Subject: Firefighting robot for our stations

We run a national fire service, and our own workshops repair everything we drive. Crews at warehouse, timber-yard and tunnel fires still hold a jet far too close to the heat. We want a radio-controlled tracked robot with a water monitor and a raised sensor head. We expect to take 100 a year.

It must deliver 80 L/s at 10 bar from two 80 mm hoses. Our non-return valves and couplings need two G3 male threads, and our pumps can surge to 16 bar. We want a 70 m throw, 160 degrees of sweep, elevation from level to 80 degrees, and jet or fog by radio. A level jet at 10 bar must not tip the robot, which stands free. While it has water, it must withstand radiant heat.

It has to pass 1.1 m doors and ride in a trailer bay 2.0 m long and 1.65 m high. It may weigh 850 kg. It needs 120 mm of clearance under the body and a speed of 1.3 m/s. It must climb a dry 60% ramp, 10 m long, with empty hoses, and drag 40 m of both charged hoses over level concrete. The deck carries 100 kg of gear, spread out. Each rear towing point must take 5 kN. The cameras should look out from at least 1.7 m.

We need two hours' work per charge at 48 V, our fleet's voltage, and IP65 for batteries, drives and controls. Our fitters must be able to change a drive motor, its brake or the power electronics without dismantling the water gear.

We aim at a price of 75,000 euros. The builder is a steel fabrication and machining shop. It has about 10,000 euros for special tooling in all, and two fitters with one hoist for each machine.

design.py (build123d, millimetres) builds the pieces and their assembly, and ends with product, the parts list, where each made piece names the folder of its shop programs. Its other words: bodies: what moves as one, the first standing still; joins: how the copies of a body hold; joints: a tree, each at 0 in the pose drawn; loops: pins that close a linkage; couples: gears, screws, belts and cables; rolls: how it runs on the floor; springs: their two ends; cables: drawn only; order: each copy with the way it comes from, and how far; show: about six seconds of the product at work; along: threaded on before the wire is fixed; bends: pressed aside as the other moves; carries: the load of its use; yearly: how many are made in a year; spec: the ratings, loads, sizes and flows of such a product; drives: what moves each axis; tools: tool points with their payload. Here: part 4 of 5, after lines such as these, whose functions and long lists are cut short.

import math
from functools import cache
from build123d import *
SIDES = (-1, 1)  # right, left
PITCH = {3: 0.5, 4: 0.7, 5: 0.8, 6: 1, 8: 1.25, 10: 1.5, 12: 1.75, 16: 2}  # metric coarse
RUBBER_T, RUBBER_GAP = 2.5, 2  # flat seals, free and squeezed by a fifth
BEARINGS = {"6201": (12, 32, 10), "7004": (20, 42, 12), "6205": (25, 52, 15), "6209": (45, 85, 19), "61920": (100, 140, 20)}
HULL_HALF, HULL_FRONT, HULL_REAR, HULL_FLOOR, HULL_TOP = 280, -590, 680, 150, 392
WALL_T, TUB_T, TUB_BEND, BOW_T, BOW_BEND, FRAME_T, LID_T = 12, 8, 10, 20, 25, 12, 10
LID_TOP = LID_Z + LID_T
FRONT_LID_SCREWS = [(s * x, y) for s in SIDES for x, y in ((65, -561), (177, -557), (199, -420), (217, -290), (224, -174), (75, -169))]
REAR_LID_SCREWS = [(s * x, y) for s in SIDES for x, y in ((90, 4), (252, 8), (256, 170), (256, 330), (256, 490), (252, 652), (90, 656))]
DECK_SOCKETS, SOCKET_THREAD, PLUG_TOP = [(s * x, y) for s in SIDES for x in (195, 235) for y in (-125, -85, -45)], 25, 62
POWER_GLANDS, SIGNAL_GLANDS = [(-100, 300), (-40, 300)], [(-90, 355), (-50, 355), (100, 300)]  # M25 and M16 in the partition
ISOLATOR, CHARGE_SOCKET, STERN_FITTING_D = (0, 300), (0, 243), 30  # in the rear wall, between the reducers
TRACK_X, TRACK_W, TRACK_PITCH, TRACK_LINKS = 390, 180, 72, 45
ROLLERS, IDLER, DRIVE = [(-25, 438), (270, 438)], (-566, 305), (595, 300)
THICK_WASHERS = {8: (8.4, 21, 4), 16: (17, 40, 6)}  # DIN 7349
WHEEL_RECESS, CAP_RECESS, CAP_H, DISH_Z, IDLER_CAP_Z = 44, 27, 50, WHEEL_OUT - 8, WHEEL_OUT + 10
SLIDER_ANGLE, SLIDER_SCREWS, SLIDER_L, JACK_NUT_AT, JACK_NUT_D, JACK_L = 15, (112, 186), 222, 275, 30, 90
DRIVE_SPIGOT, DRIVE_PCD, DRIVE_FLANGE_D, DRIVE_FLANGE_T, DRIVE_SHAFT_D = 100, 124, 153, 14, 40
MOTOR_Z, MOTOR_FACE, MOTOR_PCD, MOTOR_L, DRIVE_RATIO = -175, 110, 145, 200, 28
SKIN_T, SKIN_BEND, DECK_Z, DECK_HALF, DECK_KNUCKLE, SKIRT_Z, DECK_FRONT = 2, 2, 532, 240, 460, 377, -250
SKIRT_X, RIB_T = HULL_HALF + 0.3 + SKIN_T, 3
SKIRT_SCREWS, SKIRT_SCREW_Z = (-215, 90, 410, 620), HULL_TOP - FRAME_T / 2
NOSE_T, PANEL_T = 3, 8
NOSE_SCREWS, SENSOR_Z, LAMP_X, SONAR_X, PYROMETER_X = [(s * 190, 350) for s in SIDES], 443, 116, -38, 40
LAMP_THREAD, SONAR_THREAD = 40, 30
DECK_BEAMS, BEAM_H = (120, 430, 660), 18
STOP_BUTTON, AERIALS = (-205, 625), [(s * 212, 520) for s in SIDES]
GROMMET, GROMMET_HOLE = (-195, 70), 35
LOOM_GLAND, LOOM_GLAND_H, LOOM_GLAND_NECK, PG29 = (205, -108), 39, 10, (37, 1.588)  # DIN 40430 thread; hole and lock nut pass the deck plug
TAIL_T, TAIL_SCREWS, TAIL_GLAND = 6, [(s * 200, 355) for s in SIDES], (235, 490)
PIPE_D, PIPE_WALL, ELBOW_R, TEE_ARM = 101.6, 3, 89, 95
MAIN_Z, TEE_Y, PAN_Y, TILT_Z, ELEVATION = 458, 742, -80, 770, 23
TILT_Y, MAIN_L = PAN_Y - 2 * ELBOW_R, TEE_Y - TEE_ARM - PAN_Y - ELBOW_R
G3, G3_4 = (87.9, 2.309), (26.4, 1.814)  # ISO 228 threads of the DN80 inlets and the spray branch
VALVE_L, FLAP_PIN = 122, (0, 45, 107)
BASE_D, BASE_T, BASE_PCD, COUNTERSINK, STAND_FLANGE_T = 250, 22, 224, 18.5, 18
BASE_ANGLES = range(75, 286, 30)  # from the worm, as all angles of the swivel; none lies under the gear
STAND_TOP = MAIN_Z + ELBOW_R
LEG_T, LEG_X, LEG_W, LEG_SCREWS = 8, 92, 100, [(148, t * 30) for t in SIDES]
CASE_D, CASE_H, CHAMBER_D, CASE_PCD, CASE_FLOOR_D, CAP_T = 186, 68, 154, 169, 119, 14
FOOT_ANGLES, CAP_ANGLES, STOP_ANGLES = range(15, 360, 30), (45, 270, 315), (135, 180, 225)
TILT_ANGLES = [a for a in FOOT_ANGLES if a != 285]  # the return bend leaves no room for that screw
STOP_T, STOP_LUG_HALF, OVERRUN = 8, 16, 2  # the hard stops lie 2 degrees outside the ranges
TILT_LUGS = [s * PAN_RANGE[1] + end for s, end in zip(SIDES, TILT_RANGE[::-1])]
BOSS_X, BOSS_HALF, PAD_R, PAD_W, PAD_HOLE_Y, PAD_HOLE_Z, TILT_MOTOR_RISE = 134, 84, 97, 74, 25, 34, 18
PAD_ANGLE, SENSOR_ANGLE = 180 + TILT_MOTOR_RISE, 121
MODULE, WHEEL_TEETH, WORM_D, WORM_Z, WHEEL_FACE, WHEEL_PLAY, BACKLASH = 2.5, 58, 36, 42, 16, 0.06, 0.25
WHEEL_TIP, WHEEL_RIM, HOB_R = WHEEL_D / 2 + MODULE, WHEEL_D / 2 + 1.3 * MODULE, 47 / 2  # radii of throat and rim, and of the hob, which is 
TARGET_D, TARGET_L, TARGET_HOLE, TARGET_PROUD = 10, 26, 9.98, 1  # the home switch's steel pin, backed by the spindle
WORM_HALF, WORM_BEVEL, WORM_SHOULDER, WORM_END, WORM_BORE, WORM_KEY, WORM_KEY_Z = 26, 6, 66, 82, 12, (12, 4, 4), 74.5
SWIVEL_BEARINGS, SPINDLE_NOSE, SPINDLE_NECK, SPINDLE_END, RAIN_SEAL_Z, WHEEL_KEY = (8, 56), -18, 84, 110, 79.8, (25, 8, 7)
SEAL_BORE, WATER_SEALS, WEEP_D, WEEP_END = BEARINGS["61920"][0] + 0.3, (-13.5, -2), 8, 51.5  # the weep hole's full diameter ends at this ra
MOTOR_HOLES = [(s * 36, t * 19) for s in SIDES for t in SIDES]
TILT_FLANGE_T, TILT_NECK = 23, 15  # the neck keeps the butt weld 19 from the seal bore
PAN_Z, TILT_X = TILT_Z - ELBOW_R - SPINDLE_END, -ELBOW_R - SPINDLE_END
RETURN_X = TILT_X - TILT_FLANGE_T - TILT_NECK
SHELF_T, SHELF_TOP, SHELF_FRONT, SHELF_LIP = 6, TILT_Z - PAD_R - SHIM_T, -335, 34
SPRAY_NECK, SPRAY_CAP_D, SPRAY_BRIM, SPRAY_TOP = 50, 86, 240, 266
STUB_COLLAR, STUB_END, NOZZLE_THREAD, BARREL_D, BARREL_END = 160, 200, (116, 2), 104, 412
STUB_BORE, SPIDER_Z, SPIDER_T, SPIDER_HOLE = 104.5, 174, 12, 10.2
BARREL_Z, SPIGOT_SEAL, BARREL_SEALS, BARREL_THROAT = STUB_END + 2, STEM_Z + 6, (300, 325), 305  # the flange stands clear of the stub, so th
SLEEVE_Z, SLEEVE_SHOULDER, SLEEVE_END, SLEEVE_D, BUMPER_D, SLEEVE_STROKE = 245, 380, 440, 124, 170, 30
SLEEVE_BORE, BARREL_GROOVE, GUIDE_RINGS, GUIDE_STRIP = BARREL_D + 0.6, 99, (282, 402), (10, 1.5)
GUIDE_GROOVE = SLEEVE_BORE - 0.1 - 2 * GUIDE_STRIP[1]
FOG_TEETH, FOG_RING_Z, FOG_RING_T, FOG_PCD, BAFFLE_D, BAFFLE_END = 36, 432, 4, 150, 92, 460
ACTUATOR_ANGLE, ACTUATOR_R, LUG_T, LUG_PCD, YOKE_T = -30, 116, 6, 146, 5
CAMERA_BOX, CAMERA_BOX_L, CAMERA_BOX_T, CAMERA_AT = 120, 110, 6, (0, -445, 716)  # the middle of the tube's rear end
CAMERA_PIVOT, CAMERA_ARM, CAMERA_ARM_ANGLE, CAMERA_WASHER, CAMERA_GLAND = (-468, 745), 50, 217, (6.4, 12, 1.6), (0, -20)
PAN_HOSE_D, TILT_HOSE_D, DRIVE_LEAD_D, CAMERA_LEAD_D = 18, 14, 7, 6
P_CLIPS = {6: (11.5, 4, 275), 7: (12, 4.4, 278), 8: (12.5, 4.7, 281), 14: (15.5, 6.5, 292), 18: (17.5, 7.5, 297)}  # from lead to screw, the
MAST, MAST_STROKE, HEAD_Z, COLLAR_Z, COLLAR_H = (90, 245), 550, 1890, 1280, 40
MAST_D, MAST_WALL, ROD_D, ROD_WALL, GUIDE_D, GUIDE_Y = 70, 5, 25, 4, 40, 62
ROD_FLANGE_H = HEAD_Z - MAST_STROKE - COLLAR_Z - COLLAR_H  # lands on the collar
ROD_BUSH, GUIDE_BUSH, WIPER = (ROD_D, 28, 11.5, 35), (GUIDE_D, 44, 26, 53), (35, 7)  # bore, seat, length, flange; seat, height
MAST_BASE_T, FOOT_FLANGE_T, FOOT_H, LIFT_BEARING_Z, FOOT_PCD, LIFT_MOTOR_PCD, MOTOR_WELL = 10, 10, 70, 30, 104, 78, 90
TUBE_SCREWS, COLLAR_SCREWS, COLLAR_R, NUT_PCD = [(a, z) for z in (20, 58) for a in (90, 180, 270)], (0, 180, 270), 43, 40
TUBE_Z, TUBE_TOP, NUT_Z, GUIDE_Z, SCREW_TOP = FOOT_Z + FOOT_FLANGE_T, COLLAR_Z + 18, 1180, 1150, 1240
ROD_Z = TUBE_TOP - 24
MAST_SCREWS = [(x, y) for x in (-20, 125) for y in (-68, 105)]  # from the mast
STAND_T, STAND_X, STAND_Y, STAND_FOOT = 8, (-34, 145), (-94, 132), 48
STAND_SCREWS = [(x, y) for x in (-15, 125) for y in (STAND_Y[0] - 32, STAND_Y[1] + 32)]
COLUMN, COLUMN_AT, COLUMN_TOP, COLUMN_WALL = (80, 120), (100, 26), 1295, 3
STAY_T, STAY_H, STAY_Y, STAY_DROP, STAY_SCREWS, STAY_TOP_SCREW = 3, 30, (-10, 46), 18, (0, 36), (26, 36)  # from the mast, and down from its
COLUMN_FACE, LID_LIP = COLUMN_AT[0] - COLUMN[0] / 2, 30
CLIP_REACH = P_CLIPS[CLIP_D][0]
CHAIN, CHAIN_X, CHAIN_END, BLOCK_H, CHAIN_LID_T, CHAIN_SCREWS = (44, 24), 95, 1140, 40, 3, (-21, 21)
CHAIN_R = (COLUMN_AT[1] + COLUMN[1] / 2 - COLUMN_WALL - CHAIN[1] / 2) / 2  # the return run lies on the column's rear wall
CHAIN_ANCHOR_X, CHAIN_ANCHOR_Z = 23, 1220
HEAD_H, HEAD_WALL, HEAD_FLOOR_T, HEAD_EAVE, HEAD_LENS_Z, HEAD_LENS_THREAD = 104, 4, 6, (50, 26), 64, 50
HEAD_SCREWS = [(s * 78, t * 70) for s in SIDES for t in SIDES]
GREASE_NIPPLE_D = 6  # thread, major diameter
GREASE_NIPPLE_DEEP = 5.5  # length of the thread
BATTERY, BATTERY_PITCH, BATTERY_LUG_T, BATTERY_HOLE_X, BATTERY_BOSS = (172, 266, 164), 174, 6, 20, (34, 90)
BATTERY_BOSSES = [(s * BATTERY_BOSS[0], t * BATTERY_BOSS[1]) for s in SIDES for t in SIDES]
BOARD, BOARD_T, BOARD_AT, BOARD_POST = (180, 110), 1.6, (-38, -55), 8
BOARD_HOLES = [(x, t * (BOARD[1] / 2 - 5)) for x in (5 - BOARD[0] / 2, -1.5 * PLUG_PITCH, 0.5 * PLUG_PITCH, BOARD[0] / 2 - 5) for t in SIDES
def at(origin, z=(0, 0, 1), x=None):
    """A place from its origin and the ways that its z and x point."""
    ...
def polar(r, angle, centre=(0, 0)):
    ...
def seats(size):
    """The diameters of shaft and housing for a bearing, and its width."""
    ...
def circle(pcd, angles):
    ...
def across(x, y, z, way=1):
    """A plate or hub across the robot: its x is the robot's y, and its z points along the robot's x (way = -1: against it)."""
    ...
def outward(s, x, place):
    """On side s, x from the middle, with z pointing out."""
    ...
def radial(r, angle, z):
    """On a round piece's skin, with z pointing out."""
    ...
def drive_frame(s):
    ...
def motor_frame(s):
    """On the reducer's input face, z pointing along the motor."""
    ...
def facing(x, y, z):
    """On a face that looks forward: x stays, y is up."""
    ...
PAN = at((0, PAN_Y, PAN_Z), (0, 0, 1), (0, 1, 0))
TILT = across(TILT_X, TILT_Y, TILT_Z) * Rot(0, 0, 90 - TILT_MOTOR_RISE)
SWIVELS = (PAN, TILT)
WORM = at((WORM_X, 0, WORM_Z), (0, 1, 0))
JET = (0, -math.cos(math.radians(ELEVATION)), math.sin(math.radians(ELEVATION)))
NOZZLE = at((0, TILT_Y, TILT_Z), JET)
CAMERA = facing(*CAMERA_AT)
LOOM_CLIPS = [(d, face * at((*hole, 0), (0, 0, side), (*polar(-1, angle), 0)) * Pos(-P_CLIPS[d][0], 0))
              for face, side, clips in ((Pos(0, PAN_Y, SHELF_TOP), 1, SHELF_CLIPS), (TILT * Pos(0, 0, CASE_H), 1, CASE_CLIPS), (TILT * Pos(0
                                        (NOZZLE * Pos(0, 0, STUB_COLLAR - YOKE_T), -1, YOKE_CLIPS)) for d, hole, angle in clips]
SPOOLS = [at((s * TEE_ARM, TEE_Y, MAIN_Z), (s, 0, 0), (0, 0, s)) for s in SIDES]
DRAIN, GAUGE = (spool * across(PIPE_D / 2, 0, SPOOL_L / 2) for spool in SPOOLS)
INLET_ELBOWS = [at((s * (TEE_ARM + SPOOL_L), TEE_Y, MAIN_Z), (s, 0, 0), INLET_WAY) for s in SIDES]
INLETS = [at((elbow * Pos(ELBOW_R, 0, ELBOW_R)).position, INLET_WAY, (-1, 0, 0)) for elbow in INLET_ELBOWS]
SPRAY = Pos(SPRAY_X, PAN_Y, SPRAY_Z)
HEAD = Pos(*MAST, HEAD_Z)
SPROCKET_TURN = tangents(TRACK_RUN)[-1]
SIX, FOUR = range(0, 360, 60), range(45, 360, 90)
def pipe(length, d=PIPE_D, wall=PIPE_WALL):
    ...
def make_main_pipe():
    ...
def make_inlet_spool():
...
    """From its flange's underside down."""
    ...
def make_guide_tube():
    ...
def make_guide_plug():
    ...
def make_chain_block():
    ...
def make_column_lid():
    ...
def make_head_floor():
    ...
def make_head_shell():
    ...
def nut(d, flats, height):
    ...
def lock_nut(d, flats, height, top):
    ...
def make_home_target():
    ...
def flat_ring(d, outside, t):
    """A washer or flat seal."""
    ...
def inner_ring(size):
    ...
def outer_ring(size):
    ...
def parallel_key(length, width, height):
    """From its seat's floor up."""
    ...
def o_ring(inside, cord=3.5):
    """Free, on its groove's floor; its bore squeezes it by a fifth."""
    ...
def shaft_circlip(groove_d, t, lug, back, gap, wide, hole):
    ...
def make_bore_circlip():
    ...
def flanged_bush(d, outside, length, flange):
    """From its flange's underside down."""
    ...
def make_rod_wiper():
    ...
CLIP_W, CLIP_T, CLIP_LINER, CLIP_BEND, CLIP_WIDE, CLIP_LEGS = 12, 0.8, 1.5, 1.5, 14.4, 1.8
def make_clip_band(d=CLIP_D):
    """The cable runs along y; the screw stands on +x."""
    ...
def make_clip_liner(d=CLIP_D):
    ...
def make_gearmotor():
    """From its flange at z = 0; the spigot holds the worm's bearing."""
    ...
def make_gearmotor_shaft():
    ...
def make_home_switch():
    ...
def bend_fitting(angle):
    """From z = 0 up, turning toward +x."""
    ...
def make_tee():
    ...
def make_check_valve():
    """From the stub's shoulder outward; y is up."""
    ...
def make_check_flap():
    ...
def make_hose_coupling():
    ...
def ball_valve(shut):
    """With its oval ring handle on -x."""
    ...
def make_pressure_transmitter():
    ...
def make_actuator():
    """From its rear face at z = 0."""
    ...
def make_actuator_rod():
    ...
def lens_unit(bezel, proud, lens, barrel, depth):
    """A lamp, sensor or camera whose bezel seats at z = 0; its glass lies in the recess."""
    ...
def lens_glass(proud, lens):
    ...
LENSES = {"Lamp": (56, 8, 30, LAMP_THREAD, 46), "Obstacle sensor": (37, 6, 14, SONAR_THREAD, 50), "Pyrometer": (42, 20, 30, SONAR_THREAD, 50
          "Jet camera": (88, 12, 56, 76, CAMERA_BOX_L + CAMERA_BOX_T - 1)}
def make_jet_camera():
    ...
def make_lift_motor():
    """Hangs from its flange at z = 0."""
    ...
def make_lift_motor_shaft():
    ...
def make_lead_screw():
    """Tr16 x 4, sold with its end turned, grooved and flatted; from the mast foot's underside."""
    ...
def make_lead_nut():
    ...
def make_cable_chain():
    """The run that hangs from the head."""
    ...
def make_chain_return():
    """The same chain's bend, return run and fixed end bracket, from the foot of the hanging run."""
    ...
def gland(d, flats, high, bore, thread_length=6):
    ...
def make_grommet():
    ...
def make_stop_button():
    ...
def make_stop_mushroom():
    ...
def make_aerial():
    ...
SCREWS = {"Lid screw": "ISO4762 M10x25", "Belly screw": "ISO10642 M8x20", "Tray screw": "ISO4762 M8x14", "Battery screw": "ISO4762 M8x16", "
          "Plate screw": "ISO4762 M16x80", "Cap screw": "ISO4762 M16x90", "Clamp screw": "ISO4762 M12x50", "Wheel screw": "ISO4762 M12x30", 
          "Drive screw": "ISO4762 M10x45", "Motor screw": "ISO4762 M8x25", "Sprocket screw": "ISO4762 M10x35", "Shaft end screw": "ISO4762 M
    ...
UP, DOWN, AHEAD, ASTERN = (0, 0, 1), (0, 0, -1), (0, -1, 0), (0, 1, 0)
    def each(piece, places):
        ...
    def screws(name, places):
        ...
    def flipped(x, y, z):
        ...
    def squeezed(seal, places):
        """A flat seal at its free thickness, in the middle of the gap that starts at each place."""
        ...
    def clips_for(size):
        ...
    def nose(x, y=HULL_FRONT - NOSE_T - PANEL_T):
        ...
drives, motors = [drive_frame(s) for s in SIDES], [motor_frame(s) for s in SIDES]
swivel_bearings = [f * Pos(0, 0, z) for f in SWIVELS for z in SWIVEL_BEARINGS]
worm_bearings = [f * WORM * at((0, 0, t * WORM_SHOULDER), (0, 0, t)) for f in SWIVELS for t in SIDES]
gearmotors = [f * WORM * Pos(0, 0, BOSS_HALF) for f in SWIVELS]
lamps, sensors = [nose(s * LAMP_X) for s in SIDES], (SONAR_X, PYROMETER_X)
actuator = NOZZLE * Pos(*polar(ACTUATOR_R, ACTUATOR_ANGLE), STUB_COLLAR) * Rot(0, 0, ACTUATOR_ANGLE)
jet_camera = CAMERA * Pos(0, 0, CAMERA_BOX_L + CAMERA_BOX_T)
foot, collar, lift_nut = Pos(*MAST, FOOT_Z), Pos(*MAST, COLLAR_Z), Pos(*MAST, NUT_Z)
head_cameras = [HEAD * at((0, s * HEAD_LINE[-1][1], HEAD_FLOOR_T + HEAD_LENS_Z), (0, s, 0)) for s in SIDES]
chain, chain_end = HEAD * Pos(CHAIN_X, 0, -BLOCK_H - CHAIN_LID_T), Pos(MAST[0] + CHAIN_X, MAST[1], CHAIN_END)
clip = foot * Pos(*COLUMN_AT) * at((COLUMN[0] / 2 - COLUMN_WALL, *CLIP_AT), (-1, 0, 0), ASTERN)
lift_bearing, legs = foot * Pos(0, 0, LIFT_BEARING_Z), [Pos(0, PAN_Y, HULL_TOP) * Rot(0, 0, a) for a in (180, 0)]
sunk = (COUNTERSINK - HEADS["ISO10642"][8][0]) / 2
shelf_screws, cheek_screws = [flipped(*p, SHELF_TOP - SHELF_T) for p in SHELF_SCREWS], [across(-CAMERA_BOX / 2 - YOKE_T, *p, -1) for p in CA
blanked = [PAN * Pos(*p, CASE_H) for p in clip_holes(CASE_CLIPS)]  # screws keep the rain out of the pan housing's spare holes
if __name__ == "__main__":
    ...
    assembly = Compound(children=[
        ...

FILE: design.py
        *screws("Nose screw", [facing(x, HULL_FRONT - NOSE_T, z) for x, z in NOSE_SCREWS]),  # Nose screw
        *screws("Skirt screw", [outward(s, SKIRT_X, (y, SKIRT_SCREW_Z)) for s in SIDES for y in SKIRT_SCREWS]),  # Skirt screw
        *each(lens_unit(*LENSES["Lamp"]), lamps),  # Lamp
        *each(lens_glass(*LENSES["Lamp"][1:3]), lamps),  # Lamp glass
        *each(nut(LAMP_THREAD, 46, 6), [nose(s * LAMP_X, HULL_FRONT) * flipped(0, 0, 0) for s in SIDES]),  # Lamp nut
        nose(SONAR_X) * lens_unit(*LENSES["Obstacle sensor"]),  # Obstacle sensor
        nose(SONAR_X) * lens_glass(*LENSES["Obstacle sensor"][1:3]),  # Obstacle sensor face
        nose(PYROMETER_X) * lens_unit(*LENSES["Pyrometer"]),  # Pyrometer
        nose(PYROMETER_X) * lens_glass(*LENSES["Pyrometer"][1:3]),  # Pyrometer window
        Pos(*GROMMET, DECK_Z) * make_grommet(),  # Grommet
        Pos(*LOOM_GLAND, DECK_Z) * gland(PG29[0], 42, LOOM_GLAND_H, PAN_HOSE_D, LOOM_GLAND_NECK),  # Loom gland
        flipped(*LOOM_GLAND, DECK_Z - SKIN_T) * nut(PG29[0], 46, 7),  # Loom gland nut
        Pos(*STOP_BUTTON, DECK_Z) * make_stop_button(),  # Emergency stop body
        Pos(*STOP_BUTTON, DECK_Z) * make_stop_mushroom(),  # Emergency stop button
        flipped(*STOP_BUTTON, DECK_Z - SKIN_T) * pipe(6, 29, 3.5),  # Emergency stop nut
        *each(make_aerial(), [Pos(*p, DECK_Z) for p in AERIALS]),  # Antenna
        *each(nut(16, 22, 5), [flipped(*p, DECK_Z - SKIN_T) for p in AERIALS]),  # Antenna nut

        at((0, PAN_Y + ELBOW_R, MAIN_Z), ASTERN) * make_main_pipe(),  # Main pipe
        *each(bend_fitting(90), [at((0, PAN_Y + ELBOW_R, MAIN_Z), AHEAD, UP), *INLET_ELBOWS, PAN * Pos(0, 0, SPINDLE_END) * Rot(0, 0, 90), at((-ELBOW_R, TILT_Y, TILT_Z), (1, 0, 0), JET)]),  # Elbow
        Pos(0, TEE_Y, MAIN_Z) * make_tee(),  # Tee
        *each(make_inlet_spool(), SPOOLS),  # Inlet spool
        DRAIN * Pos(0, 0, 16) * Rot(0, 0, 180) * ball_valve(shut=True),  # Drain valve
        GAUGE * Pos(0, 0, 16) * make_pressure_transmitter(),  # Pressure transmitter
        *each(make_inlet_stub(), INLETS),  # Inlet stub
        *squeezed(flat_ring(77, 87, RUBBER_T), [p * Pos(0, 0, z) for p in INLETS for z in (48, 44 + VALVE_L)]),  # Inlet seal
        *each(make_check_valve(), [p * Pos(0, 0, 24) for p in INLETS]),  # Check valve
        *each(make_check_flap(), [p * Pos(0, 0, 24) for p in INLETS]),  # Check valve flap
        *each(make_hose_coupling(), [p * Pos(0, 0, 24 + VALVE_L) for p in INLETS]),  # Hose coupling
        PAN * Pos(0, 0, STAND_TOP - PAN_Z) * make_stand_flange(),  # Stand flange
        *each(make_stand_leg(), legs),  # Stand leg
        *each(make_leg_gusset(), [leg * facing(0, y, 0) for leg in legs for y in (LEG_T - LEG_W / 2, LEG_W / 2)]),  # Leg gusset
        *screws("Leg screw", [Pos(s * x, PAN_Y + y, HULL_TOP + LEG_T) for s in SIDES for x, y in LEG_SCREWS]),  # Leg screw
        facing(0, HULL_REAR + TAIL_T, 0) * make_tail_plate(),  # Tail plate
        *screws("Tail screw", [at((x, HULL_REAR + TAIL_T, z), ASTERN) for x, z in TAIL_SCREWS]),  # Tail screw

        *squeezed(make_base_gasket(), [Pos(0, PAN_Y, STAND_TOP)]),  # Base gasket
        PAN * make_base_flange(),  # Base flange
        *screws("Base screw", [PAN * Pos(*p) for p in circle(BASE_PCD, BASE_ANGLES)]),  # Base screw
        TILT * make_tilt_flange(),  # Tilt flange
        *each(make_gear_housing(), SWIVELS),  # Gear housing
        *screws("Pan housing screw", [PAN * flipped(*p, sunk - BASE_T) for p in circle(CASE_PCD, FOOT_ANGLES)]),  # Pan housing screw
        *screws("Tilt housing screw", [TILT * flipped(*p, -TILT_FLANGE_T) for p in circle(CASE_PCD, TILT_ANGLES)]),  # Tilt housing screw
        *each(make_bearing_cap(), SWIVELS),  # Bearing cap
        *screws("Bearing cap screw", [f * Pos(*p, CASE_H + CAP_T) for f in SWIVELS for p in circle(CASE_PCD, CAP_ANGLES)]),  # Bearing cap screw
        *each(make_stop_plate(), [f * Pos(0, 0, CASE_H + CAP_T) for f in SWIVELS]),  # Stop plate
        *screws("Stop plate screw", [f * Pos(*p, CASE_H + CAP_T + STOP_T - sunk) for f in SWIVELS for p in circle(CASE_PCD, STOP_ANGLES)]),  # Stop plate screw
        *each(make_stop_lug(), [f * Pos(0, 0, SPINDLE_NECK) for f in (PAN, *(TILT * Rot(0, 0, a) for a in TILT_LUGS))]),  # Stop lug
        *each(make_spindle(), SWIVELS),  # Spindle
        *each(inner_ring("61920"), swivel_bearings),  # Swivel bearing inner
        *each(outer_ring("61920"), swivel_bearings),  # Swivel bearing outer
        *each(parallel_key(*WHEEL_KEY), [f * at((seats("61920")[0] / 2 - 4, 0, WORM_Z), (1, 0, 0), UP) for f in SWIVELS]),  # Wheel key
        *each(make_worm_wheel(), SWIVELS),  # Worm wheel
        *each(shaft_circlip(96.5, 3, 9.6, 9, 9.8, 7, 3.5), [f * Pos(0, 0, SWIVEL_BEARINGS[0] - 3) for f in SWIVELS]),  # Circlip
        *each(o_ring(94.6), [f * Pos(0, 0, z) for f in SWIVELS for z in WATER_SEALS]),  # Spindle O-ring
        *each(o_ring(106.3, 2.5), [f * Pos(0, 0, RAIN_SEAL_Z) for f in SWIVELS]),  # Cap O-ring
        *each(make_home_target(), [f * radial(WHEEL_TIP + TARGET_PROUD - TARGET_L, SENSOR_ANGLE, WORM_Z) for f in SWIVELS]),  # Home target
        *each(make_worm(), [f * WORM for f in SWIVELS]),  # Worm
        *each(inner_ring("7004"), worm_bearings),  # Worm bearing inner
        *each(outer_ring("7004"), worm_bearings),  # Worm bearing outer
        *each(make_worm_cover(), [f * WORM * flipped(0, 0, -BOSS_HALF) for f in SWIVELS]),  # Worm cover
        *each(make_gearmotor(), gearmotors),  # Gearmotor
        *each(make_gearmotor_shaft(), gearmotors),  # Gearmotor shaft
        *each(parallel_key(*WORM_KEY), [f * WORM * at((WORM_BORE / 2 - 2.5, 0, WORM_KEY_Z), (1, 0, 0), UP) for f in SWIVELS]),  # Worm key
        *screws("Worm end screw", [f * WORM * at((*p, t * (BOSS_HALF + 8)), (0, 0, t)) for f in SWIVELS for t in SIDES for p in MOTOR_HOLES]),  # Worm end screw
        *each(make_home_switch(), [f * radial(CASE_D / 2, SENSOR_ANGLE, WORM_Z) for f in SWIVELS]),  # Home switch

        at((RETURN_X, PAN_Y, TILT_Z), (1, 0, 0), UP) * make_cross_pipe(),  # Cross pipe
        at((RETURN_X, PAN_Y, TILT_Z), (-1, 0, 0), AHEAD) * bend_fitting(180),  # Return bend
        Pos(0, PAN_Y, SHELF_TOP) * make_shelf(),  # Shelf
        Pos(TILT_X + PAD_HOLE_Z, TILT_Y, SHELF_TOP) * make_shelf_shim(),  # Shelf shim
        *each(flat_ring(*THICK_WASHERS[8]), shelf_screws),  # Shelf washer
        *screws("Shelf screw", [p * Pos(0, 0, THICK_WASHERS[8][2]) for p in shelf_screws]),  # Shelf screw
        *each(make_spray_riser(), [SPRAY, DRAIN, GAUGE]),  # Spray riser
        SPRAY * Pos(0, 0, 16) * ball_valve(shut=False),  # Spray valve
        *squeezed(flat_ring(19, 26, RUBBER_T), [place * Pos(0, 0, z) for place, z in ((SPRAY, 29), (SPRAY, 65), (DRAIN, 29), (GAUGE, 29))]),  # Spray seal
        SPRAY * make_spray_body(),  # Spray body
        SPRAY * make_spray_ring(),  # Spray ring
        SPRAY * make_spray_head(),  # Spray head
        SPRAY * make_spray_cap(),  # Spray cap
        *screws("Spray cap screw", [SPRAY * Pos(0, 0, SPRAY_TOP + 4)]),  # Spray cap screw

        NOZZLE * make_outlet_stub(),  # Outlet stub
        NOZZLE * Pos(0, 0, STUB_COLLAR - YOKE_T) * make_nozzle_yoke(),  # Nozzle yoke
        across(-CAMERA_BOX / 2 - YOKE_T, 0, 0) * make_camera_cheek(),  # Camera cheek
        NOZZLE * Pos(0, 0, SPIDER_Z) * make_spider(),  # Spider
        NOZZLE * make_baffle_stem(),  # Baffle stem
        *screws("Spider screw", [NOZZLE * flipped(0, 0, SPIDER_Z)]),  # Spider screw
        NOZZLE * make_nozzle_barrel(),  # Nozzle barrel
        NOZZLE * make_coupling_nut(),  # Coupling nut
        *each(o_ring(BARREL_GROOVE), [NOZZLE * Pos(0, 0, z) for z in (*BARREL_SEALS, SPIGOT_SEAL)]),  # Barrel O-ring
        *each(flat_ring(GUIDE_GROOVE, GUIDE_GROOVE + 2 * GUIDE_STRIP[1], GUIDE_STRIP[0]), [NOZZLE * Pos(0, 0, z - GUIDE_STRIP[0] / 2) for z in GUIDE_RINGS]),  # Guide band
        NOZZLE * make_pattern_sleeve(),  # Pattern sleeve
        NOZZLE * Pos(0, 0, FOG_RING_Z) * make_fog_ring(),  # Fog ring
        *screws("Fog ring screw", [NOZZLE * Pos(*p, FOG_RING_Z + FOG_RING_T) for p in circle(FOG_PCD, FOUR)]),  # Fog ring screw
        NOZZLE * make_baffle(),  # Baffle
        *screws("Baffle screw", [NOZZLE * Pos(0, 0, BAFFLE_END - 5)]),  # Baffle screw
        NOZZLE * Pos(0, 0, SLEEVE_SHOULDER - LUG_T) * make_sleeve_lug(),  # Sleeve lug
        actuator * make_actuator(),  # Sleeve actuator
        actuator * make_actuator_rod(),  # Sleeve actuator rod
        *screws("Actuator screw", [*(actuator * flipped(0, s * 16, -YOKE_T) for s in SIDES), *(NOZZLE * flipped(*polar(LUG_PCD / 2, ACTUATOR_ANGLE + s * 20), SLEEVE_SHOULDER - LUG_T) for s in SIDES)]),  # Actuator screw
        *screws("Rod end screw", [actuator * Pos(0, 0, SLEEVE_SHOULDER - STUB_COLLAR)]),  # Rod end screw
        CAMERA * make_camera_box(),  # Camera box
        CAMERA * Pos(0, 0, CAMERA_BOX_L) * make_camera_front(),  # Camera box front
        CAMERA * Pos(0, 0, -CAMERA_BOX_T) * make_camera_back(),  # Camera box back
        jet_camera * make_jet_camera(),  # Jet camera
        jet_camera * lens_glass(*LENSES["Jet camera"][1:3]),  # Jet camera window
        *screws("Camera screw", [CAMERA * flipped(s * 26, 0, -CAMERA_BOX_T) for s in SIDES]),  # Camera screw
        CAMERA * flipped(*CAMERA_GLAND, -CAMERA_BOX_T) * gland(12, 14, 19, 6.5, CAMERA_BOX_T),  # Camera gland
        *each(flat_ring(*CAMERA_WASHER), cheek_screws),  # Camera box washer
        *screws("Camera box screw", [p * Pos(0, 0, CAMERA_WASHER[2]) for p in cheek_screws]),  # Camera box screw
        *each(make_clip_band(PAN_HOSE_D), clips_for(PAN_HOSE_D)),  # Pan hose clip
        *each(make_clip_liner(PAN_HOSE_D), clips_for(PAN_HOSE_D)),  # Pan hose clip liner
        *each(make_clip_band(TILT_HOSE_D), clips_for(TILT_HOSE_D)),  # Tilt hose clip
        *each(make_clip_liner(TILT_HOSE_D), clips_for(TILT_HOSE_D)),  # Tilt hose clip liner
        *each(make_clip_band(DRIVE_LEAD_D), clips_for(DRIVE_LEAD_D)),  # Motor lead clip
        *each(make_clip_liner(DRIVE_LEAD_D), clips_for(DRIVE_LEAD_D)),  # Motor lead clip liner
        *each(make_clip_band(CAMERA_LEAD_D), clips_for(CAMERA_LEAD_D)),  # Camera lead clip
        *each(make_clip_liner(CAMERA_LEAD_D), clips_for(CAMERA_LEAD_D)),  # Camera lead clip liner
        *screws("Loom screw", [place * Pos(P_CLIPS[d][0], 0, CLIP_LEGS) for d, place in LOOM_CLIPS] + blanked),  # Loom screw

        Pos(*MAST, LID_TOP) * make_mast_stand(),  # Mast stand
        *screws("Stand screw", [Pos(*MAST, LID_TOP + STAND_T) * Pos(*p) for p in STAND_SCREWS]),  # Stand screw
        Pos(*MAST, DECK_Z) * make_mast_base(),  # Mast base
        *screws("Mast base screw", [foot * Pos(*p) for p in MAST_SCREWS]),  # Mast base screw
        foot * Pos(*COLUMN_AT) * make_column(),  # Column
        clip * make_clip_band(),  # Cable clip
        clip * make_clip_liner(),  # Cable clip liner
        *screws("Clip screw", [clip * flipped(CLIP_REACH, 0, -COLUMN_WALL)]),  # Clip screw
        clip * Pos(CLIP_REACH, 0, CLIP_LEGS) * lock_nut(5, 8, 4.7, 6.2),  # Clip nut
        foot * make_mast_foot(),  # Mast foot
        *screws("Foot screw", [foot * Pos(*p, FOOT_FLANGE_T) for p in circle(FOOT_PCD, FOUR)]),  # Foot screw
        foot * make_lift_motor(),  # Lift motor
        foot * make_lift_motor_shaft(),  # Lift motor shaft
        *screws("Lift screw", [*(foot * flipped(*p, -6) for p in circle(LIFT_MOTOR_PCD, range(0, 360, 90))), *(lift_nut * flipped(*p, -8) for p in circle(NUT_PCD, FOUR))]),  # Lift screw
        lift_bearing * inner_ring("6201"),  # Lift bearing inner
        lift_bearing * outer_ring("6201"),  # Lift bearing outer
        lift_bearing * Pos(0, 0, BEARINGS["6201"][2]) * make_bore_circlip(),  # Bore circlip
        lift_bearing * Pos(0, 0, -1) * shaft_circlip(11.5, 1, 3.3, 1.8, 3.3, 3.4, 1.7),  # Lead screw circlip
        foot * make_lead_screw(),  # Lead screw
        lift_nut * make_lead_nut(),  # Lead nut
        lift_nut * make_nut_holder(),  # Nut holder
        Pos(*MAST, ROD_Z) * make_lift_rod(),  # Lift rod
        Pos(*MAST, TUBE_Z) * make_mast_tube(),  # Mast tube
        collar * make_mast_collar(),  # Mast collar
        collar * make_mast_stay(),  # Mast stay
        *screws("Stay screw", [*(collar * across(COLUMN_FACE - STAY_T, y, -STAY_DROP, -1) for y in STAY_SCREWS), collar * flipped(*STAY_TOP_SCREW, -STAY_T)]),  # Stay screw
        *screws("Mast tube screw", [foot * radial(MAST_D / 2, *p) for p in TUBE_SCREWS]),  # Mast tube screw
        *screws("Collar screw", [collar * radial(COLLAR_R, a, 9) for a in COLLAR_SCREWS]),  # Collar screw
        flipped(*MAST, TUBE_TOP) * flanged_bush(*ROD_BUSH),  # Rod bush
        collar * Pos(0, 0, COLLAR_H - WIPER[1]) * make_rod_wiper(),  # Rod wiper
        collar * Pos(0, GUIDE_Y, COLLAR_H) * make_guide_bush(),  # Guide bush
        HEAD * make_rod_flange(),  # Rod flange
        Pos(MAST[0], MAST[1] + GUIDE_Y, GUIDE_Z) * make_guide_tube(),  # Guide tube
        HEAD * Pos(0, GUIDE_Y) * make_guide_plug(),  # Guide plug
        HEAD * make_head_floor(),  # Head floor
        *screws("Head screw", [HEAD * Pos(0, y, HEAD_FLOOR_T) for y in (0, GUIDE_Y)]),  # Head screw
        HEAD * Pos(0, 0, HEAD_FLOOR_T) * make_head_shell(),  # Head shell
        *screws("Head shell screw", [HEAD * flipped(*p, 0) for p in HEAD_SCREWS]),  # Head shell screw
        *each(lens_unit(*LENSES["Head camera"]), head_cameras),  # Head camera
        *each(lens_glass(*LENSES["Head camera"][1:3]), head_cameras),  # Head camera window
        *each(nut(HEAD_LENS_THREAD, 56, 6), [c * flipped(0, 0, -HEAD_WALL) for c in head_cameras]),  # Head camera nut
        HEAD * Pos(CHAIN_X, 0, -BLOCK_H) * make_chain_block(),  # Chain block
        chain * make_column_lid(),  # Column lid
        chain * make_cable_chain(),  # Cable chain
        chain_end * make_chain_return(),  # Chain return
        *screws("Chain anchor screw", [at((MAST[0] + CHAIN_X + s * CHAIN_ANCHOR_X, MAST[1] + COLUMN_AT[1] + COLUMN[1] / 2, CHAIN_ANCHOR_Z), ASTERN) for s in SIDES]),  # Chain anchor screw
        *screws("Chain screw", [chain * flipped(0, y, -3) for y in CHAIN_SCREWS]),  # Chain screw
    ])


# The product

YELLOW, GREY, PALE, GOLD, BLACK = "#f5d60a paint", "#6b6b68 paint", "#dfe4d8 paint", "#c9a045 zinc steel", "#161616 paint"
STEEL, S355, C45, INOX, ALU, SHEET = "mild steel S235", "structural steel S355", "steel C45", "stainless steel 304", "aluminium 6061-T6", "steel DC01"


def thread(male, size, start, end):
    """size: a metric diameter, or (diameter, pitch); start, end: points, or heights on z."""
    d, pitch = size if isinstance(size, tuple) else (size, PITCH[size])
    start, end = (list(p) if isinstance(p, tuple) else [0, 0, p] for p in (start, end))
    return {"male": male, "d": d, "pitch": pitch, "from": start, "to": end}


def made(material, finish, *names):
    return {name: {"folder": name.lower().replace(" ", "_").replace("-", "_"), "material": material, "finish": finish} for name in names}


def bought(name, material, finish, grams, *threads):
    return {"bought": name, "material": material, "finish": finish, **({"grams": grams} if grams else {}), **({"threads": list(threads)} if threads else {})}


def bearing(piece, name):
    return {f"{piece} {ring}": {"bought": name, "material": "steel", "finish": "steel"} for ring in ("inner", "outer")}


def copies(piece, *numbers):
    return [f"{piece}-{k}" for k in numbers]


def first(piece, count):
    return copies(piece, *range(1, count + 1))


def batch(piece, k, count):
    """The k-th lot (from 0) of count copies."""
    return copies(piece, *range(k * count + 1, (k + 1) * count + 1))


def ones(*pieces):
    return [f"{piece}-1" for piece in pieces]


def point(place, *local):
    return [round(v, 3) for v in (place * Pos(*local or (0, 0, 0))).position]


def way(place, *local):
    return [round(v, 5) for v in (place * Pos(*local or UP)).position - place.position]


def put(names, direction=None, travel=None, **more):
    return {"put": [names] if isinstance(names, str) else names, **({"from": list(direction), "travel": travel} if direction else {}), **more}


def group(name, *steps):
    return {"group": name, "steps": list(steps)}


def back(direction):
    return [-v for v in direction]


MOTOR = "brushless servo motor 48 V 3 kW 3000 rpm, 9.5 N m, with 16 N m spring-applied brake and encoder"
REDUCER = f"right-angle planetary gearbox {DRIVE_RATIO}:1, 700 N m, hollow output 40"
DAMPER = "coil-over damper, 165 between eyes, 32 stroke, with rubber bump stop and preset chrome-silicon spring 8.5 x 56 x 98 free, 4.5 coils, ground, 110 N/mm"  # 2.9 kN a wheel, 3.2 times its standing load
REAR_DAMPER = "coil-over damper, 215 between eyes, 32 stroke, with rubber bump stop and preset chrome-silicon spring 11.5 x 68 x 158 free, 6.5 coils, ground, 150 N/mm"  # yields from 2.1 kN a wheel; the jet puts 3 on it
GEARMOTOR = "planetary gear motor 24 V 100 W, 25:1, 116 rpm, 6.5 N m, keyed 12 mm shaft, with absolute multi-turn encoder, IP65"
LIFT_MOTOR = "planetary gear motor 24 V 60 W, 10:1, 300 rpm, 1.5 N m, with absolute multi-turn encoder, IP65"
LEAD_SCREW = "lead screw Tr16x4 with bronze flange nut"
ACTUATOR = "linear actuator 24 V 30 W, 800 N, 30 mm stroke, with potentiometer and limit switches, IP65"
CHECK_VALVE = "swing check valve DN80, G3, 16 bar"
STOP = "flameproof emergency stop switch, M22 neck, red mushroom 40, 2 NC, potted lead"
LAMP, SONAR, PYROMETER = "LED lamp 24 V 10 W, M40, IP67", "ultrasonic obstacle sensor M30, 24 V, CAN", "infrared thermometer M30, 24 V, CAN"
JET_CAMERA, HEAD_CAMERA = "flameproof camera 12 V 4 W, 76 mm barrel", "flameproof camera 12 V 3 W, M50"
CABLE_CHAIN = "cable chain 44 x 24, bend radius 35, with both end brackets"
FITTING, P_CLIP = "101.6 x 3, stainless", "P-clip 8 mm, band 12 wide, rubber-lined steel, M5"
PLATED = {"material": "steel", "finish": "zinc steel"}  # zinc flake: the robot works in its own spray
motor_face = across(-MOTOR_FACE, 0, MOTOR_Z, -1)

pieces = {
    **made(STEEL, GREY, "Hull tub", "Hull bow", "Hull wall", "Top frame", "Partition", "Belly plate", "Battery rail", "Tow eye", "Stand-off", "Front lid", "Rear lid", "Mast stand"),
    **made("rubber EPDM", "black rubber", "Front gasket", "Rear gasket", "Base gasket", "Belly gasket"),
    **made(STEEL, "zinc steel", "Power tray"), **made(ALU, "aluminium", "Control tray"), **made("FR4", "green", "Control board"),
    **made(S355, GOLD, "Inner side plate", "Outer side plate", "Swing arm", "Roller bracket", "Idler slider"),
    **made(C45, GOLD, "Plate spacer", "Jack nut", "Wheel hub", "Wheel axle"),
    **made(ALU, "#c9a045 aluminium", "Road wheel", "Top roller", "Idler wheel", "Stand-off cap", "Idler cap"), **made("phosphor bronze", "bronze", "Pivot bush"),
    **made(C45, BLACK, "Drive housing", "Sprocket hub"), **made(C45, "zinc steel", "End plate"), **made("alloy steel 42CrMo4", "zinc steel", "Drive shaft"), **made("alloy steel 42CrMo4", "steel", "Worm"), **made("phosphor bronze", "bronze", "Worm wheel"), **made("wear steel 450 HB", BLACK, "Sprocket"),
    **made(SHEET, YELLOW, "Deck", "Hood", "Hatch"), **made(STEEL, YELLOW, "Cover rib", "Deck beam", "Hood bar", "Nose plate", "Lamp panel", "Mast base", "Column"),
    **made(INOX, YELLOW, "Main pipe", "Inlet spool", "Inlet stub", "Stand flange", "Stand leg", "Leg gusset", "Tail plate", "Base flange", "Tilt flange", "Spindle", "Cross pipe", "Shelf", "Spray riser", "Outlet stub", "Nozzle yoke", "Camera cheek", "Stop plate", "Stop lug"),
    **made(ALU, YELLOW, "Gear housing", "Bearing cap", "Worm cover", "Camera box", "Camera box front", "Camera box back", "Rod flange"),
    **made(ALU, "#161616 aluminium", "Spray body", "Spray head", "Spray cap", "Coupling nut", "Pattern sleeve", "Baffle", "Sleeve lug"), **made(ALU, "aluminium", "Spray ring", "Nozzle barrel", "Chain block"), **made("aluminium 5052-H32", "aluminium", "Column lid"),
    **made(INOX, "stainless steel", "Spider", "Baffle stem", "Fog ring", "Nut holder", "Lift rod"),
    **made(ALU, "#dfe4d8 aluminium", "Mast foot", "Mast tube", "Mast collar", "Guide tube", "Guide plug"), **made(ALU, PALE, "Head floor"), **made("aluminium A356", PALE, "Head shell"),
    **made(STEEL, YELLOW, "Mast stay"), **made(INOX, "stainless steel", "Shelf shim"), **made("phosphor bronze", "bronze", "Guide bush"),
    **{name: {"bought": f"{size} with {'nylon patch' if name == 'Unit screw' else 'thread lock'}", **({"material": INOX, "finish": "stainless steel"} if size.endswith("A2") else PLATED)} for name, size in SCREWS.items()},
    **{name: {"bought": size, **PLATED} for name, size in (("Damper nut", "ISO7040 M10"), ("Pivot nut", "ISO4035 M16"), ("Clip nut", "ISO7040 M5"), ("Lid washer", "ISO7089 M10"), ("Camera box washer", "ISO7089 M6"))},
    "Home target": {"bought": f"ISO2338 {TARGET_D}x{TARGET_L}"}, "Clinch nut": {"bought": "CLINCH M5"},
    "Plate washer": bought("thick washer DIN 7349 for M16, 17 x 40 x 6", "steel", "zinc steel", 0), "Shelf washer": bought("thick washer DIN 7349 for M8, 8.4 x 21 x 4", "steel", "zinc steel", 0),
    **bearing("Wheel bearing", "ball bearing 6205-2RS C3, 25 x 52 x 15"), **bearing("Worm bearing", "angular contact ball bearing 7004 B, 20 x 42 x 12, 40 deg, sealed"), **bearing("Lift bearing", "ball bearing 6201-2RS C3, 12 x 32 x 10"),
    **bearing("Drive bearing", "ball bearing 6209-2RS C3, 45 x 85 x 19"), **bearing("Swivel bearing", "ball bearing 61920-2RS, 100 x 140 x 20"),
    "Cable gland": bought("flameproof cable gland M16 x 1.5, cable 4 to 9 mm, IP68", "brass", "nickel-plated", 26, thread(True, (16, 1.5), 0, -6)),
    "Camera gland": bought("cable gland M12 x 1.5, cable 3 to 6.5 mm, IP68", "brass", "nickel-plated", 12, thread(True, (12, 1.5), 0, -CAMERA_BOX_T)),
    "Power gland": bought("flameproof cable gland M25 x 1.5, cable 11 to 17 mm, IP68", "brass", "nickel-plated", 62, thread(True, (25, 1.5), 0, -6)),
    "Deck socket": bought("circular connector M23, keyed panel socket with M25 x 1.5 thread and potted tails, 20 A, IP68", "brass", "nickel-plated", 55, thread(True, (SOCKET_THREAD, 1.5), 0, -FRAME_T)),
    "Deck plug": bought("circular cable plug M23, keyed, straight, with cord grip, 20 A, IP68", "brass", "nickel-plated", 85),  # each has the insert for its lead: power, signal or coaxial
    "Battery": bought("lithium battery 48 V 30 Ah, 150 A peak, in a steel case, with protection, battery manager and thermistor", "steel", "#23408e paint", 14000, *(thread(False, 6, (*p, BATTERY[2] + 6), (*p, BATTERY[2] - 6)) for p in BATTERY_BOSSES)),
    "Board post": bought("hexagon standoff M3 x 8, male-female", "brass", "brass", 2, thread(True, 3, 0, -5), thread(False, 3, BOARD_POST, 2)),
    "Traction drive": bought("brushless motor drive 48 V, 80 A, 180 A peak, CAN, with brake output", "aluminium", "aluminium", 1900),
    "Contactor": bought("contactor 48 V 400 A with precharge, 24 V coil", "pa6", "black plastic", 450),
    "Main fuse": bought("fuse 400 A 80 V in its holder", "pa6", "red plastic", 160),
    "Charge fuse": bought("fuse 25 A 58 V in its holder", "pa6", "black plastic", 30),
    "Branch breakers": bought("two self-resetting circuit breakers, 20 A and 30 A, 60 V on a base", "pa6", "black plastic", 90),
    "Fan": bought("fan 92 mm, 24 V 4 W, on a foot", "pa6", "black plastic", 210),
    "Charging unit": bought("charging unit 54.6 V 15 A", "aluminium", "aluminium", 620),
    "Converter 24 V": bought("DC-DC converter 48 V to 24 V 40 A", "aluminium", "aluminium", 520),
    "Converter 12 V": bought("DC-DC converter 48 V to 12 V 10 A", "aluminium", "aluminium", 270),
    "Radio and video unit": bought("radio link and four-channel video encoder 12 V 15 W", "aluminium", "black paint", 520),
    "Attitude sensor": bought("two-axis inclinometer 12 V, CAN", "aluminium", "black paint", 110),
    "Pressure transmitter": bought("pressure transmitter 0 to 25 bar, 24 V, CAN, G3/4 female", "stainless steel", "stainless steel", 210, thread(False, G3_4, 0, 15)),
    "Gas detector": bought("eight-channel gas detector 12 V 2 W, CAN", "abs", "orange plastic", 190),
    "Isolator switch": bought("battery isolator switch 48 V 400 A, M30 neck, IP67", "pa6", "red plastic", 170, thread(True, (STERN_FITTING_D, 1.5), 0, -30)),
    "Charging socket": bought("charging socket 60 V 20 A with cap, M30, IP67", "brass", "nickel-plated", 140, thread(True, (STERN_FITTING_D, 1.5), 0, -30)),
    "Panel nut": bought("lock nut M30 x 1.5", "brass", "nickel-plated", 0, thread(False, (30, 1.5), 0, 6)),
    "Jack screw": bought(f"socket cap screw M16 x {JACK_L}, 8.8, threaded up to the head", "steel", "zinc steel", 0, thread(True, 16, 0, -JACK_L)),
    "Pivot screw": bought("shoulder screw 20 x 35, M16, 12.9, zinc flake", "steel", "zinc steel", 0, thread(True, 16, -35, -57)),
    "Damper screw": bought("shoulder screw 12 x 35, M10, 12.9, zinc flake, with thread lock", "steel", "zinc steel", 0, thread(True, 10, -35, -51)),
    "Damper body": bought(DAMPER, "steel", "#8a5a2b paint", 360), "Damper rod": bought(DAMPER, "steel", "steel", 270), "Bump stop": bought(DAMPER, "rubber", "black rubber", 7),
    "Suspension spring": bought(DAMPER, "spring steel", "#8a5a2b paint", 400),
    "Rear damper body": bought(REAR_DAMPER, "steel", "#8a5a2b paint", 490), "Rear damper rod": bought(REAR_DAMPER, "steel", "steel", 320), "Rear bump stop": bought(REAR_DAMPER, "rubber", "black rubber", 7),
    "Rear suspension spring": bought(REAR_DAMPER, "spring steel", "#8a5a2b paint", 1160),
    "Track": bought("rubber track 180 x 72 x 45 with steel cores, flame-retardant and antistatic", "rubber", "#2b2a28 rubber", 38900),
    "Grease nipple": bought("grease nipple M6, DIN 71412 A, straight", "steel", "zinc steel", 3.1, thread(True, GREASE_NIPPLE_D, 0, -GREASE_NIPPLE_DEEP)),
    **{name: {**bought(f"push-in cover cap for a {d} hole, wall 1.2", "HDPE", "#c9a045 plastic", 0), "flexible": True} for name, d in (("Hub cover", WHEEL_RECESS), ("Cap cover", CAP_RECESS))},
    "Shaft seal": bought("rotary shaft seal 45 x 62 x 8, type A, nbr", "rubber NBR", "black rubber", 20),
    "Drive key": bought("parallel key DIN6885 A 12 x 8 x 50, steel C45", "steel", "steel", 0), "Wheel key": bought("parallel key DIN6885 A 8 x 7 x 25, steel C45", "steel", "steel", 0),
    "Worm key": bought("parallel key DIN6885 A 4 x 4 x 12, steel C45", "steel", "steel", 0),
    "Housing O-ring": bought("O-ring 140 x 3, NBR", "rubber NBR", "black rubber", 0), "Bonded seal": bought("bonded seal M10, 10.7 x 16 x 1.5, nitrile, 400 bar", "steel", "zinc steel", 0),
    "Reducer case": bought(REDUCER, "steel", "#3a4a5c paint", 15500, *(thread(False, 10, (*p, -WALL_T), (*p, -WALL_T - 20)) for p in circle(DRIVE_PCD, SIX)),
                           *(thread(False, 8, tuple(point(motor_face, *p, 0)), tuple(point(motor_face, *p, -16))) for p in circle(MOTOR_PCD, FOUR))),
    "Reducer output": bought(REDUCER, "steel", "steel", 3200), "Reducer input": bought(REDUCER, "steel", "steel", 800),
    "Track motor stator": bought(MOTOR, "steel", "black paint", 9500), "Track motor rotor": bought(MOTOR, "steel", "steel", 4300),
    "Track motor brake": bought(MOTOR, "steel", "zinc steel", 2600), "Track motor encoder": bought(MOTOR, "aluminium", "black paint", 250),
    "Lamp": bought(LAMP, "aluminium", BLACK, 150, thread(True, (LAMP_THREAD, 1.5), 0, -30)), "Lamp glass": bought(LAMP, "glass", "#9a9a94 plastic", 0),
    "Lamp nut": bought("lock nut M40 x 1.5", "brass", "nickel-plated", 0, thread(False, (LAMP_THREAD, 1.5), 0, 6)),
    "Obstacle sensor": bought(SONAR, "stainless steel", "stainless steel", 130, thread(True, (SONAR_THREAD, 1.5), 0, -40)), "Obstacle sensor face": bought(SONAR, "pa6", "#44444a plastic", 0),
    "Pyrometer": bought(PYROMETER, "stainless steel", "stainless steel", 190, thread(True, (SONAR_THREAD, 1.5), 0, -40)), "Pyrometer window": bought(PYROMETER, "glass", "#0c0c10 plastic", 0),
    "Grommet": {**bought("rubber grommet with a tapered lip for a 35 mm hole, 35 x 28, 2 mm panel", "rubber EPDM", "black rubber", 0), "flexible": True},
    "Loom gland": bought("cable gland PG29 with reducing seal, cable 13 to 20 mm, black nylon, IP68", "pa6", "black plastic", 47, thread(True, PG29, 0, -LOOM_GLAND_NECK)),
    "Loom gland nut": bought("lock nut PG29, black nylon", "pa6", "black plastic", 6, thread(False, PG29, 0, 7)),
    "Emergency stop body": bought(STOP, "pa6", "black plastic", 42, thread(True, (22, 1.5), 0, -13)), "Emergency stop button": bought(STOP, "pa6", "red plastic", 14),
    "Emergency stop nut": bought(STOP, "pa6", "grey plastic", 4, thread(False, (22, 1.5), 0, 6)),
    "Antenna": bought("fibreglass whip antenna 950 mm on a spring foot, M16 stud", "fibreglass", "#30343c plastic", 160, thread(True, (16, 1.5), 0, -16)),
    "Antenna nut": bought("lock nut M16 x 1.5", "brass", "nickel-plated", 0, thread(False, (16, 1.5), 0, 5)),
    "Elbow": bought(f"butt-weld elbow 90 deg short radius, {FITTING}", INOX, YELLOW, 0), "Return bend": bought(f"butt-weld return 180 deg short radius, {FITTING}", INOX, YELLOW, 0),
    "Tee": bought(f"butt-weld tee, {FITTING}", INOX, YELLOW, 0),
    "Check valve": bought(CHECK_VALVE, "aluminium", BLACK, 0, thread(False, G3, 0, 26), thread(True, G3, VALVE_L, VALVE_L + 20)), "Check valve flap": bought(CHECK_VALVE, "aluminium", "aluminium", 0),
    "Hose coupling": bought("fire hose claw coupling DN80, G3 female", "aluminium", BLACK, 0, thread(False, G3, 0, 22)),
    "Circlip": bought("shaft circlip DIN 471 100 x 3, groove 96.5 x 3.15", "spring steel", "blackened steel", 0),
    "Spindle O-ring": bought("O-ring 94 x 3.5, EPDM", "rubber EPDM", "black rubber", 0), "Barrel O-ring": bought("O-ring 98 x 3.5, EPDM", "rubber EPDM", "black rubber", 0),
    "Cap O-ring": bought("O-ring 106 x 2.5, EPDM", "rubber EPDM", "black rubber", 0), "Stern O-ring": bought("O-ring 34 x 2.5, EPDM", "rubber EPDM", "black rubber", 0),
    "Inlet seal": bought("flat seal 77 x 87 x 2.5 for G3, EPDM", "rubber EPDM", "black rubber", 0), "Spray seal": bought("flat seal 19 x 26 x 2.5 for G3/4, EPDM", "rubber EPDM", "black rubber", 0),
    "Gearmotor": bought(GEARMOTOR, "steel", BLACK, 2100), "Gearmotor shaft": bought(GEARMOTOR, "steel", "steel", 300),
    "Home switch": bought("inductive proximity switch M12 x 1, 24 V, flush, ferrous-only, range 2 mm", "brass", "nickel-plated", 30, thread(True, (12, 1), 0, -16)),  # it sees the steel pin at 0.8, and not the bronze wheel
    **dict.fromkeys(("Spray valve", "Drain valve"), bought("ball valve G3/4, female, oval handle, DN 20, 30 bar", "brass", YELLOW, 290, thread(False, G3_4, 0, 15), thread(False, G3_4, 49, 64))),
    "Guide band": {**bought("guide tape 10 x 1.5, carbon-filled PTFE, cut from the roll", "PTFE", "#3a3a3a plastic", 0), "flexible": True},
    "Sleeve actuator": bought(ACTUATOR, "aluminium", BLACK, 850, *(thread(False, 6, (0, s * 16, 0), (0, s * 16, 14)) for s in SIDES)),
    "Sleeve actuator rod": bought(ACTUATOR, "stainless steel", "stainless steel", 150, thread(False, 8, SLEEVE_SHOULDER - LUG_T - STUB_COLLAR, SLEEVE_SHOULDER - LUG_T - STUB_COLLAR - 18)),
    "Jet camera": bought(JET_CAMERA, "aluminium", "#a9a9ad aluminium", 800, *(thread(False, 5, (s * 26, 0, -LENSES["Jet camera"][-1]), (s * 26, 0, 12 - LENSES["Jet camera"][-1])) for s in SIDES)),
    "Jet camera window": bought(JET_CAMERA, "glass", "#7a2030 plastic", 0),
    "Lift motor": bought(LIFT_MOTOR, "steel", BLACK, 1250), "Lift motor shaft": bought(LIFT_MOTOR, "steel", "steel", 220),
    "Lead screw": bought(LEAD_SCREW, "steel", "steel", 0), "Lead nut": bought(LEAD_SCREW, "bronze", "bronze", 0),
    "Bore circlip": bought("bore circlip DIN 472 32 x 1.2, groove 33.7 x 1.3", "spring steel", "blackened steel", 0), "Lead screw circlip": bought("shaft circlip DIN 471 12 x 1, groove 11.5 x 1.1", "spring steel", "blackened steel", 0),
    "Rod bush": bought("flanged composite bush 25 x 28 x 11.5, flange 35", "steel", "tin-plated steel", 0),
    "Rod wiper": bought("rod wiper 25 x 35 x 7 in a steel case, NBR", "rubber NBR", "black rubber", 9),
    "Cable clip": bought(P_CLIP, "steel", "zinc steel", 5), "Cable clip liner": {**bought(P_CLIP, "rubber", "black rubber", 1), "flexible": True},
    "Head camera": bought(HEAD_CAMERA, "aluminium", PALE, 230, thread(True, (HEAD_LENS_THREAD, 1.5), 0, -30)), "Head camera window": bought(HEAD_CAMERA, "glass", "#0c0c10 plastic", 0),
    "Head camera nut": bought("lock nut M50 x 1.5", "brass", "nickel-plated", 0, thread(False, (HEAD_LENS_THREAD, 1.5), 0, 6)),
    "Cable chain": bought(CABLE_CHAIN, "pa6", "black plastic", 420),
    "Chain return": bought(CABLE_CHAIN, "pa6", "black plastic", 130, *(thread(False, 5, *((s * CHAIN_ANCHOR_X, 2 * CHAIN_R + y, CHAIN_ANCHOR_Z - CHAIN_END) for y in (CHAIN[1] / 2, 0))) for s in SIDES)),
}

for name, d, band_grams, liner_grams in (("Pan hose clip", PAN_HOSE_D, 7.3, 1.9), ("Tilt hose clip", TILT_HOSE_D, 6.3, 1.5), ("Motor lead clip", DRIVE_LEAD_D, 4.7, 0.8), ("Camera lead clip", CAMERA_LEAD_D, 4.4, 0.7)):
    sold_as = f"P-clip {d} mm, band 12 wide, rubber-lined stainless steel, M5"
    pieces[name], pieces[f"{name} liner"] = bought(sold_as, INOX, "stainless steel", band_grams), {**bought(sold_as, "rubber EPDM", "black rubber", liner_grams), "flexible": True}
for name, threads in {"Outlet stub": [thread(True, NOZZLE_THREAD, 177, STUB_END)], "Coupling nut": [thread(False, NOZZLE_THREAD, 180, STUB_END + 2)], "Spray body": [thread(True, (36, 2), 204, 222), thread(True, G3_4, 67, 77)],
                      "Spray riser": [thread(True, G3_4, 19, 29)], "Inlet stub": [thread(True, G3, 29, 48)], "Spray head": [thread(False, (36, 2), 204, 224)], "Rod flange": [thread(True, (20, 2.5), -ROD_FLANGE_H - 22, -ROD_FLANGE_H - 5)],
                      "Lift rod": [thread(False, (20, 2.5), HEAD_Z - ROD_FLANGE_H - ROD_Z, HEAD_Z - ROD_FLANGE_H - ROD_Z - 24)]}.items():
    pieces[name]["threads"] = threads

bodies, joins, joints, loops, springs, bends, couples, drives = {"frame": ["Hull tub-1"]}, [], [], [], [], [], [], []


def join(kind, piece, *others):
    joins.extend([piece, other, kind] for other in others)


def hinge(name, on, place, axis, members, **more):
    bodies[name] = members
    joints.append({"name": name, "type": "hinge", "on": on, "moves": name, "at": list(place), "axis": list(axis), **more})


def slide(name, on, place, axis, members, travel):
    hinge(name, on, place, axis, members, type="slide", range=travel)


def rings(piece, k):
    return copies(f"{piece} inner", k) + copies(f"{piece} outer", k)


def seat(piece, numbers, shaft):
    """Bearings are pressed on their shaft; the outer rings slide in their housing."""
    join("press", shaft, *copies(f"{piece} inner", *numbers))


# Hull and electrics; the seams are MIG fillet welds, and thread lock seals the screws in the hull's through holes
join("weld", "Hull tub-1", "Hull bow-1", *first("Hull wall", 2), "Partition-1", *first("Battery rail", 2), *first("Tow eye", 2), "Top frame-1")
join("weld", "Top frame-1", "Hull bow-1", "Partition-1")  # the partition is welded all round, so no gas passes from the batteries to the drives
order = [put("Hull tub-1"), put(first("Battery rail", 2), UP, 260), put("Hull bow-1", AHEAD, 40), put("Partition-1", UP, 260), put(first("Tow eye", 2), ASTERN, 40)]
for k, s in enumerate(SIDES):
    join("weld", f"Hull wall-{k + 1}", "Hull bow-1", "Partition-1", "Top frame-1", *batch("Stand-off", k, 4))
    order += [put(f"Hull wall-{k + 1}", (s, 0, 0), 40), put(batch("Stand-off", k, 4), (s, 0, 0), 40)]
order += [put("Top frame-1", UP, 40), put([*first("Power gland", 2), *first("Cable gland", len(SIGNAL_GLANDS))], path=[[0, 60, 0], [0, 0, 160]]), put(first("Deck socket", len(DECK_SOCKETS)), UP, 30),
          group("isolator", put("Isolator switch-1"), put("Stern O-ring-1", AHEAD, 60)), group("socket", put("Charging socket-1"), put("Stern O-ring-2", AHEAD, 60)),
          put("@isolator", ASTERN, 70), put("@socket", ASTERN, 70), put(first("Panel nut", 2), AHEAD, 45),
          *(put(f"Battery-{k + 1}", path=[[-s * BATTERY_PITCH, 0, 0], [0, 0, 260]]) for k, s in enumerate(SIDES)), put("Battery-3", UP, 260), put(first("Battery screw", 8), UP, 260),
          put("Control tray-1", UP, 80), put(first("Control tray screw", 4), UP, 80), put(first("Board post", len(BOARD_HOLES)), UP, 80),
          put(ones("Control board", "Converter 24 V", "Converter 12 V", "Radio and video unit", "Main fuse", "Charge fuse", "Attitude sensor"), UP, 80), put([*first("Board screw", len(BOARD_HOLES)), *copies("Unit screw", *range(13, 25))], UP, 80)]

# Track drives
for k, (s, side) in enumerate(zip(SIDES, ("right", "left"))):
    i, out, inward = k + 1, (s, 0, 0), (-s, 0, 0)
    name = lambda *pieces: [f"{piece}-{i}" for piece in pieces]
    motor, reducer = name(*(f"Track motor {part}" for part in ("stator", "rotor", "brake", "encoder"))), name("Reducer case", "Reducer output", "Reducer input")
    hinge(f"{side} track", "frame", (s * TRACK_X, *DRIVE), (1, 0, 0), [*name("Drive shaft", "Sprocket hub", "Sprocket", "End plate", "Shaft end screw", "Reducer output"), *batch("Drive key", k, 2), *batch("Drive bearing inner", k, 2), *batch("Sprocket screw", k, 6)])
    hinge(f"{side} rotor", "frame", point(motor_frame(s)), AHEAD, name("Track motor rotor", "Reducer input"))
    couples.append({"follows": f"{side} rotor", "drive": f"{side} track", "ratio": s * DRIVE_RATIO, "between": name("Reducer input", "Reducer output"), "unit": True})
    drives.append({"joint": f"{side} track", "by": motor[:2], "rated": 245, "peak": 555, "speed": 640, "brake": True})  # 1.54 m/s; 8 kN of peak pull from both, against 4.5 kN on a 70% slope
    seat("Drive bearing", (2 * k + 1, 2 * k + 2), *name("Drive shaft"))
    join("press", *name("Drive housing", "Shaft seal"))
    order += [group(f"{side} gear motor", put(reducer), put(motor, AHEAD, 80), put(batch("Motor screw", k, 4), AHEAD, 300)), put(f"@{side} gear motor", path=[[-s * 14, 0, 0], [0, -34, 0], [-s * 31, 0, 0], [0, 0, 200]]),
              group(f"{side} output shaft", put(name("Drive shaft")), put(rings("Drive bearing", 2 * k + 1), inward, 110), put(rings("Drive bearing", 2 * k + 2), out, 110), put(f"Drive key-{2 * k + 1}", way(drive_frame(s) * Rot(0, 0, s * SPROCKET_TURN), 1, 0, 0), 40)),
              group(f"{side} output", put(name("Drive housing")), put(f"@{side} output shaft", inward, 170), put(name("Shaft seal"), out, 90), put(name("Housing O-ring"), inward, 90)),
              put(f"@{side} output", out, 180), put(batch("Bonded seal", k, 6), out, 140), put(batch("Drive screw", k, 6), out, 140),
              put(f"Drive key-{2 * k + 2}", way(drive_frame(s) * Rot(0, 0, s * SPROCKET_TURN), 1, 0, 0), 40), put(name("Sprocket hub"), out, 80), put(name("Sprocket"), out, 60), put(batch("Sprocket screw", k, 6), out, 60),
              put(name("End plate"), out, 30), put(name("Shaft end screw"), out, 50)]

# Lids, water main and cover; the stainless seams are TIG welds
join("weld", "Elbow-1", "Stand flange-1", "Main pipe-1")
join("weld", "Stand flange-1", *first("Stand leg", 2))
join("weld", "Tee-1", "Main pipe-1", "Tail plate-1", *first("Inlet spool", 2))
for k in (1, 2):
    join("weld", f"Inlet spool-{k}", f"Spray riser-{k + 1}", f"Elbow-{k + 1}")
    join("weld", f"Elbow-{k + 1}", f"Inlet stub-{k}")
join("weld", "Stand leg-1", *batch("Leg gusset", 0, 2))
join("weld", "Stand leg-2", *batch("Leg gusset", 1, 2))
join("weld", "Deck-1", "Cover rib-1", *first("Deck beam", len(DECK_BEAMS)))
join("weld", "Cover rib-1", *first("Hood bar", 2))
join("weld", "Nose plate-1", "Hood-1", "Lamp panel-1")
join("press", "Hood-1", *first("Clinch nut", 4))
join("snap", "Deck-1", "Grommet-1")
lid_screws = len(FRONT_LID_SCREWS + REAR_LID_SCREWS)
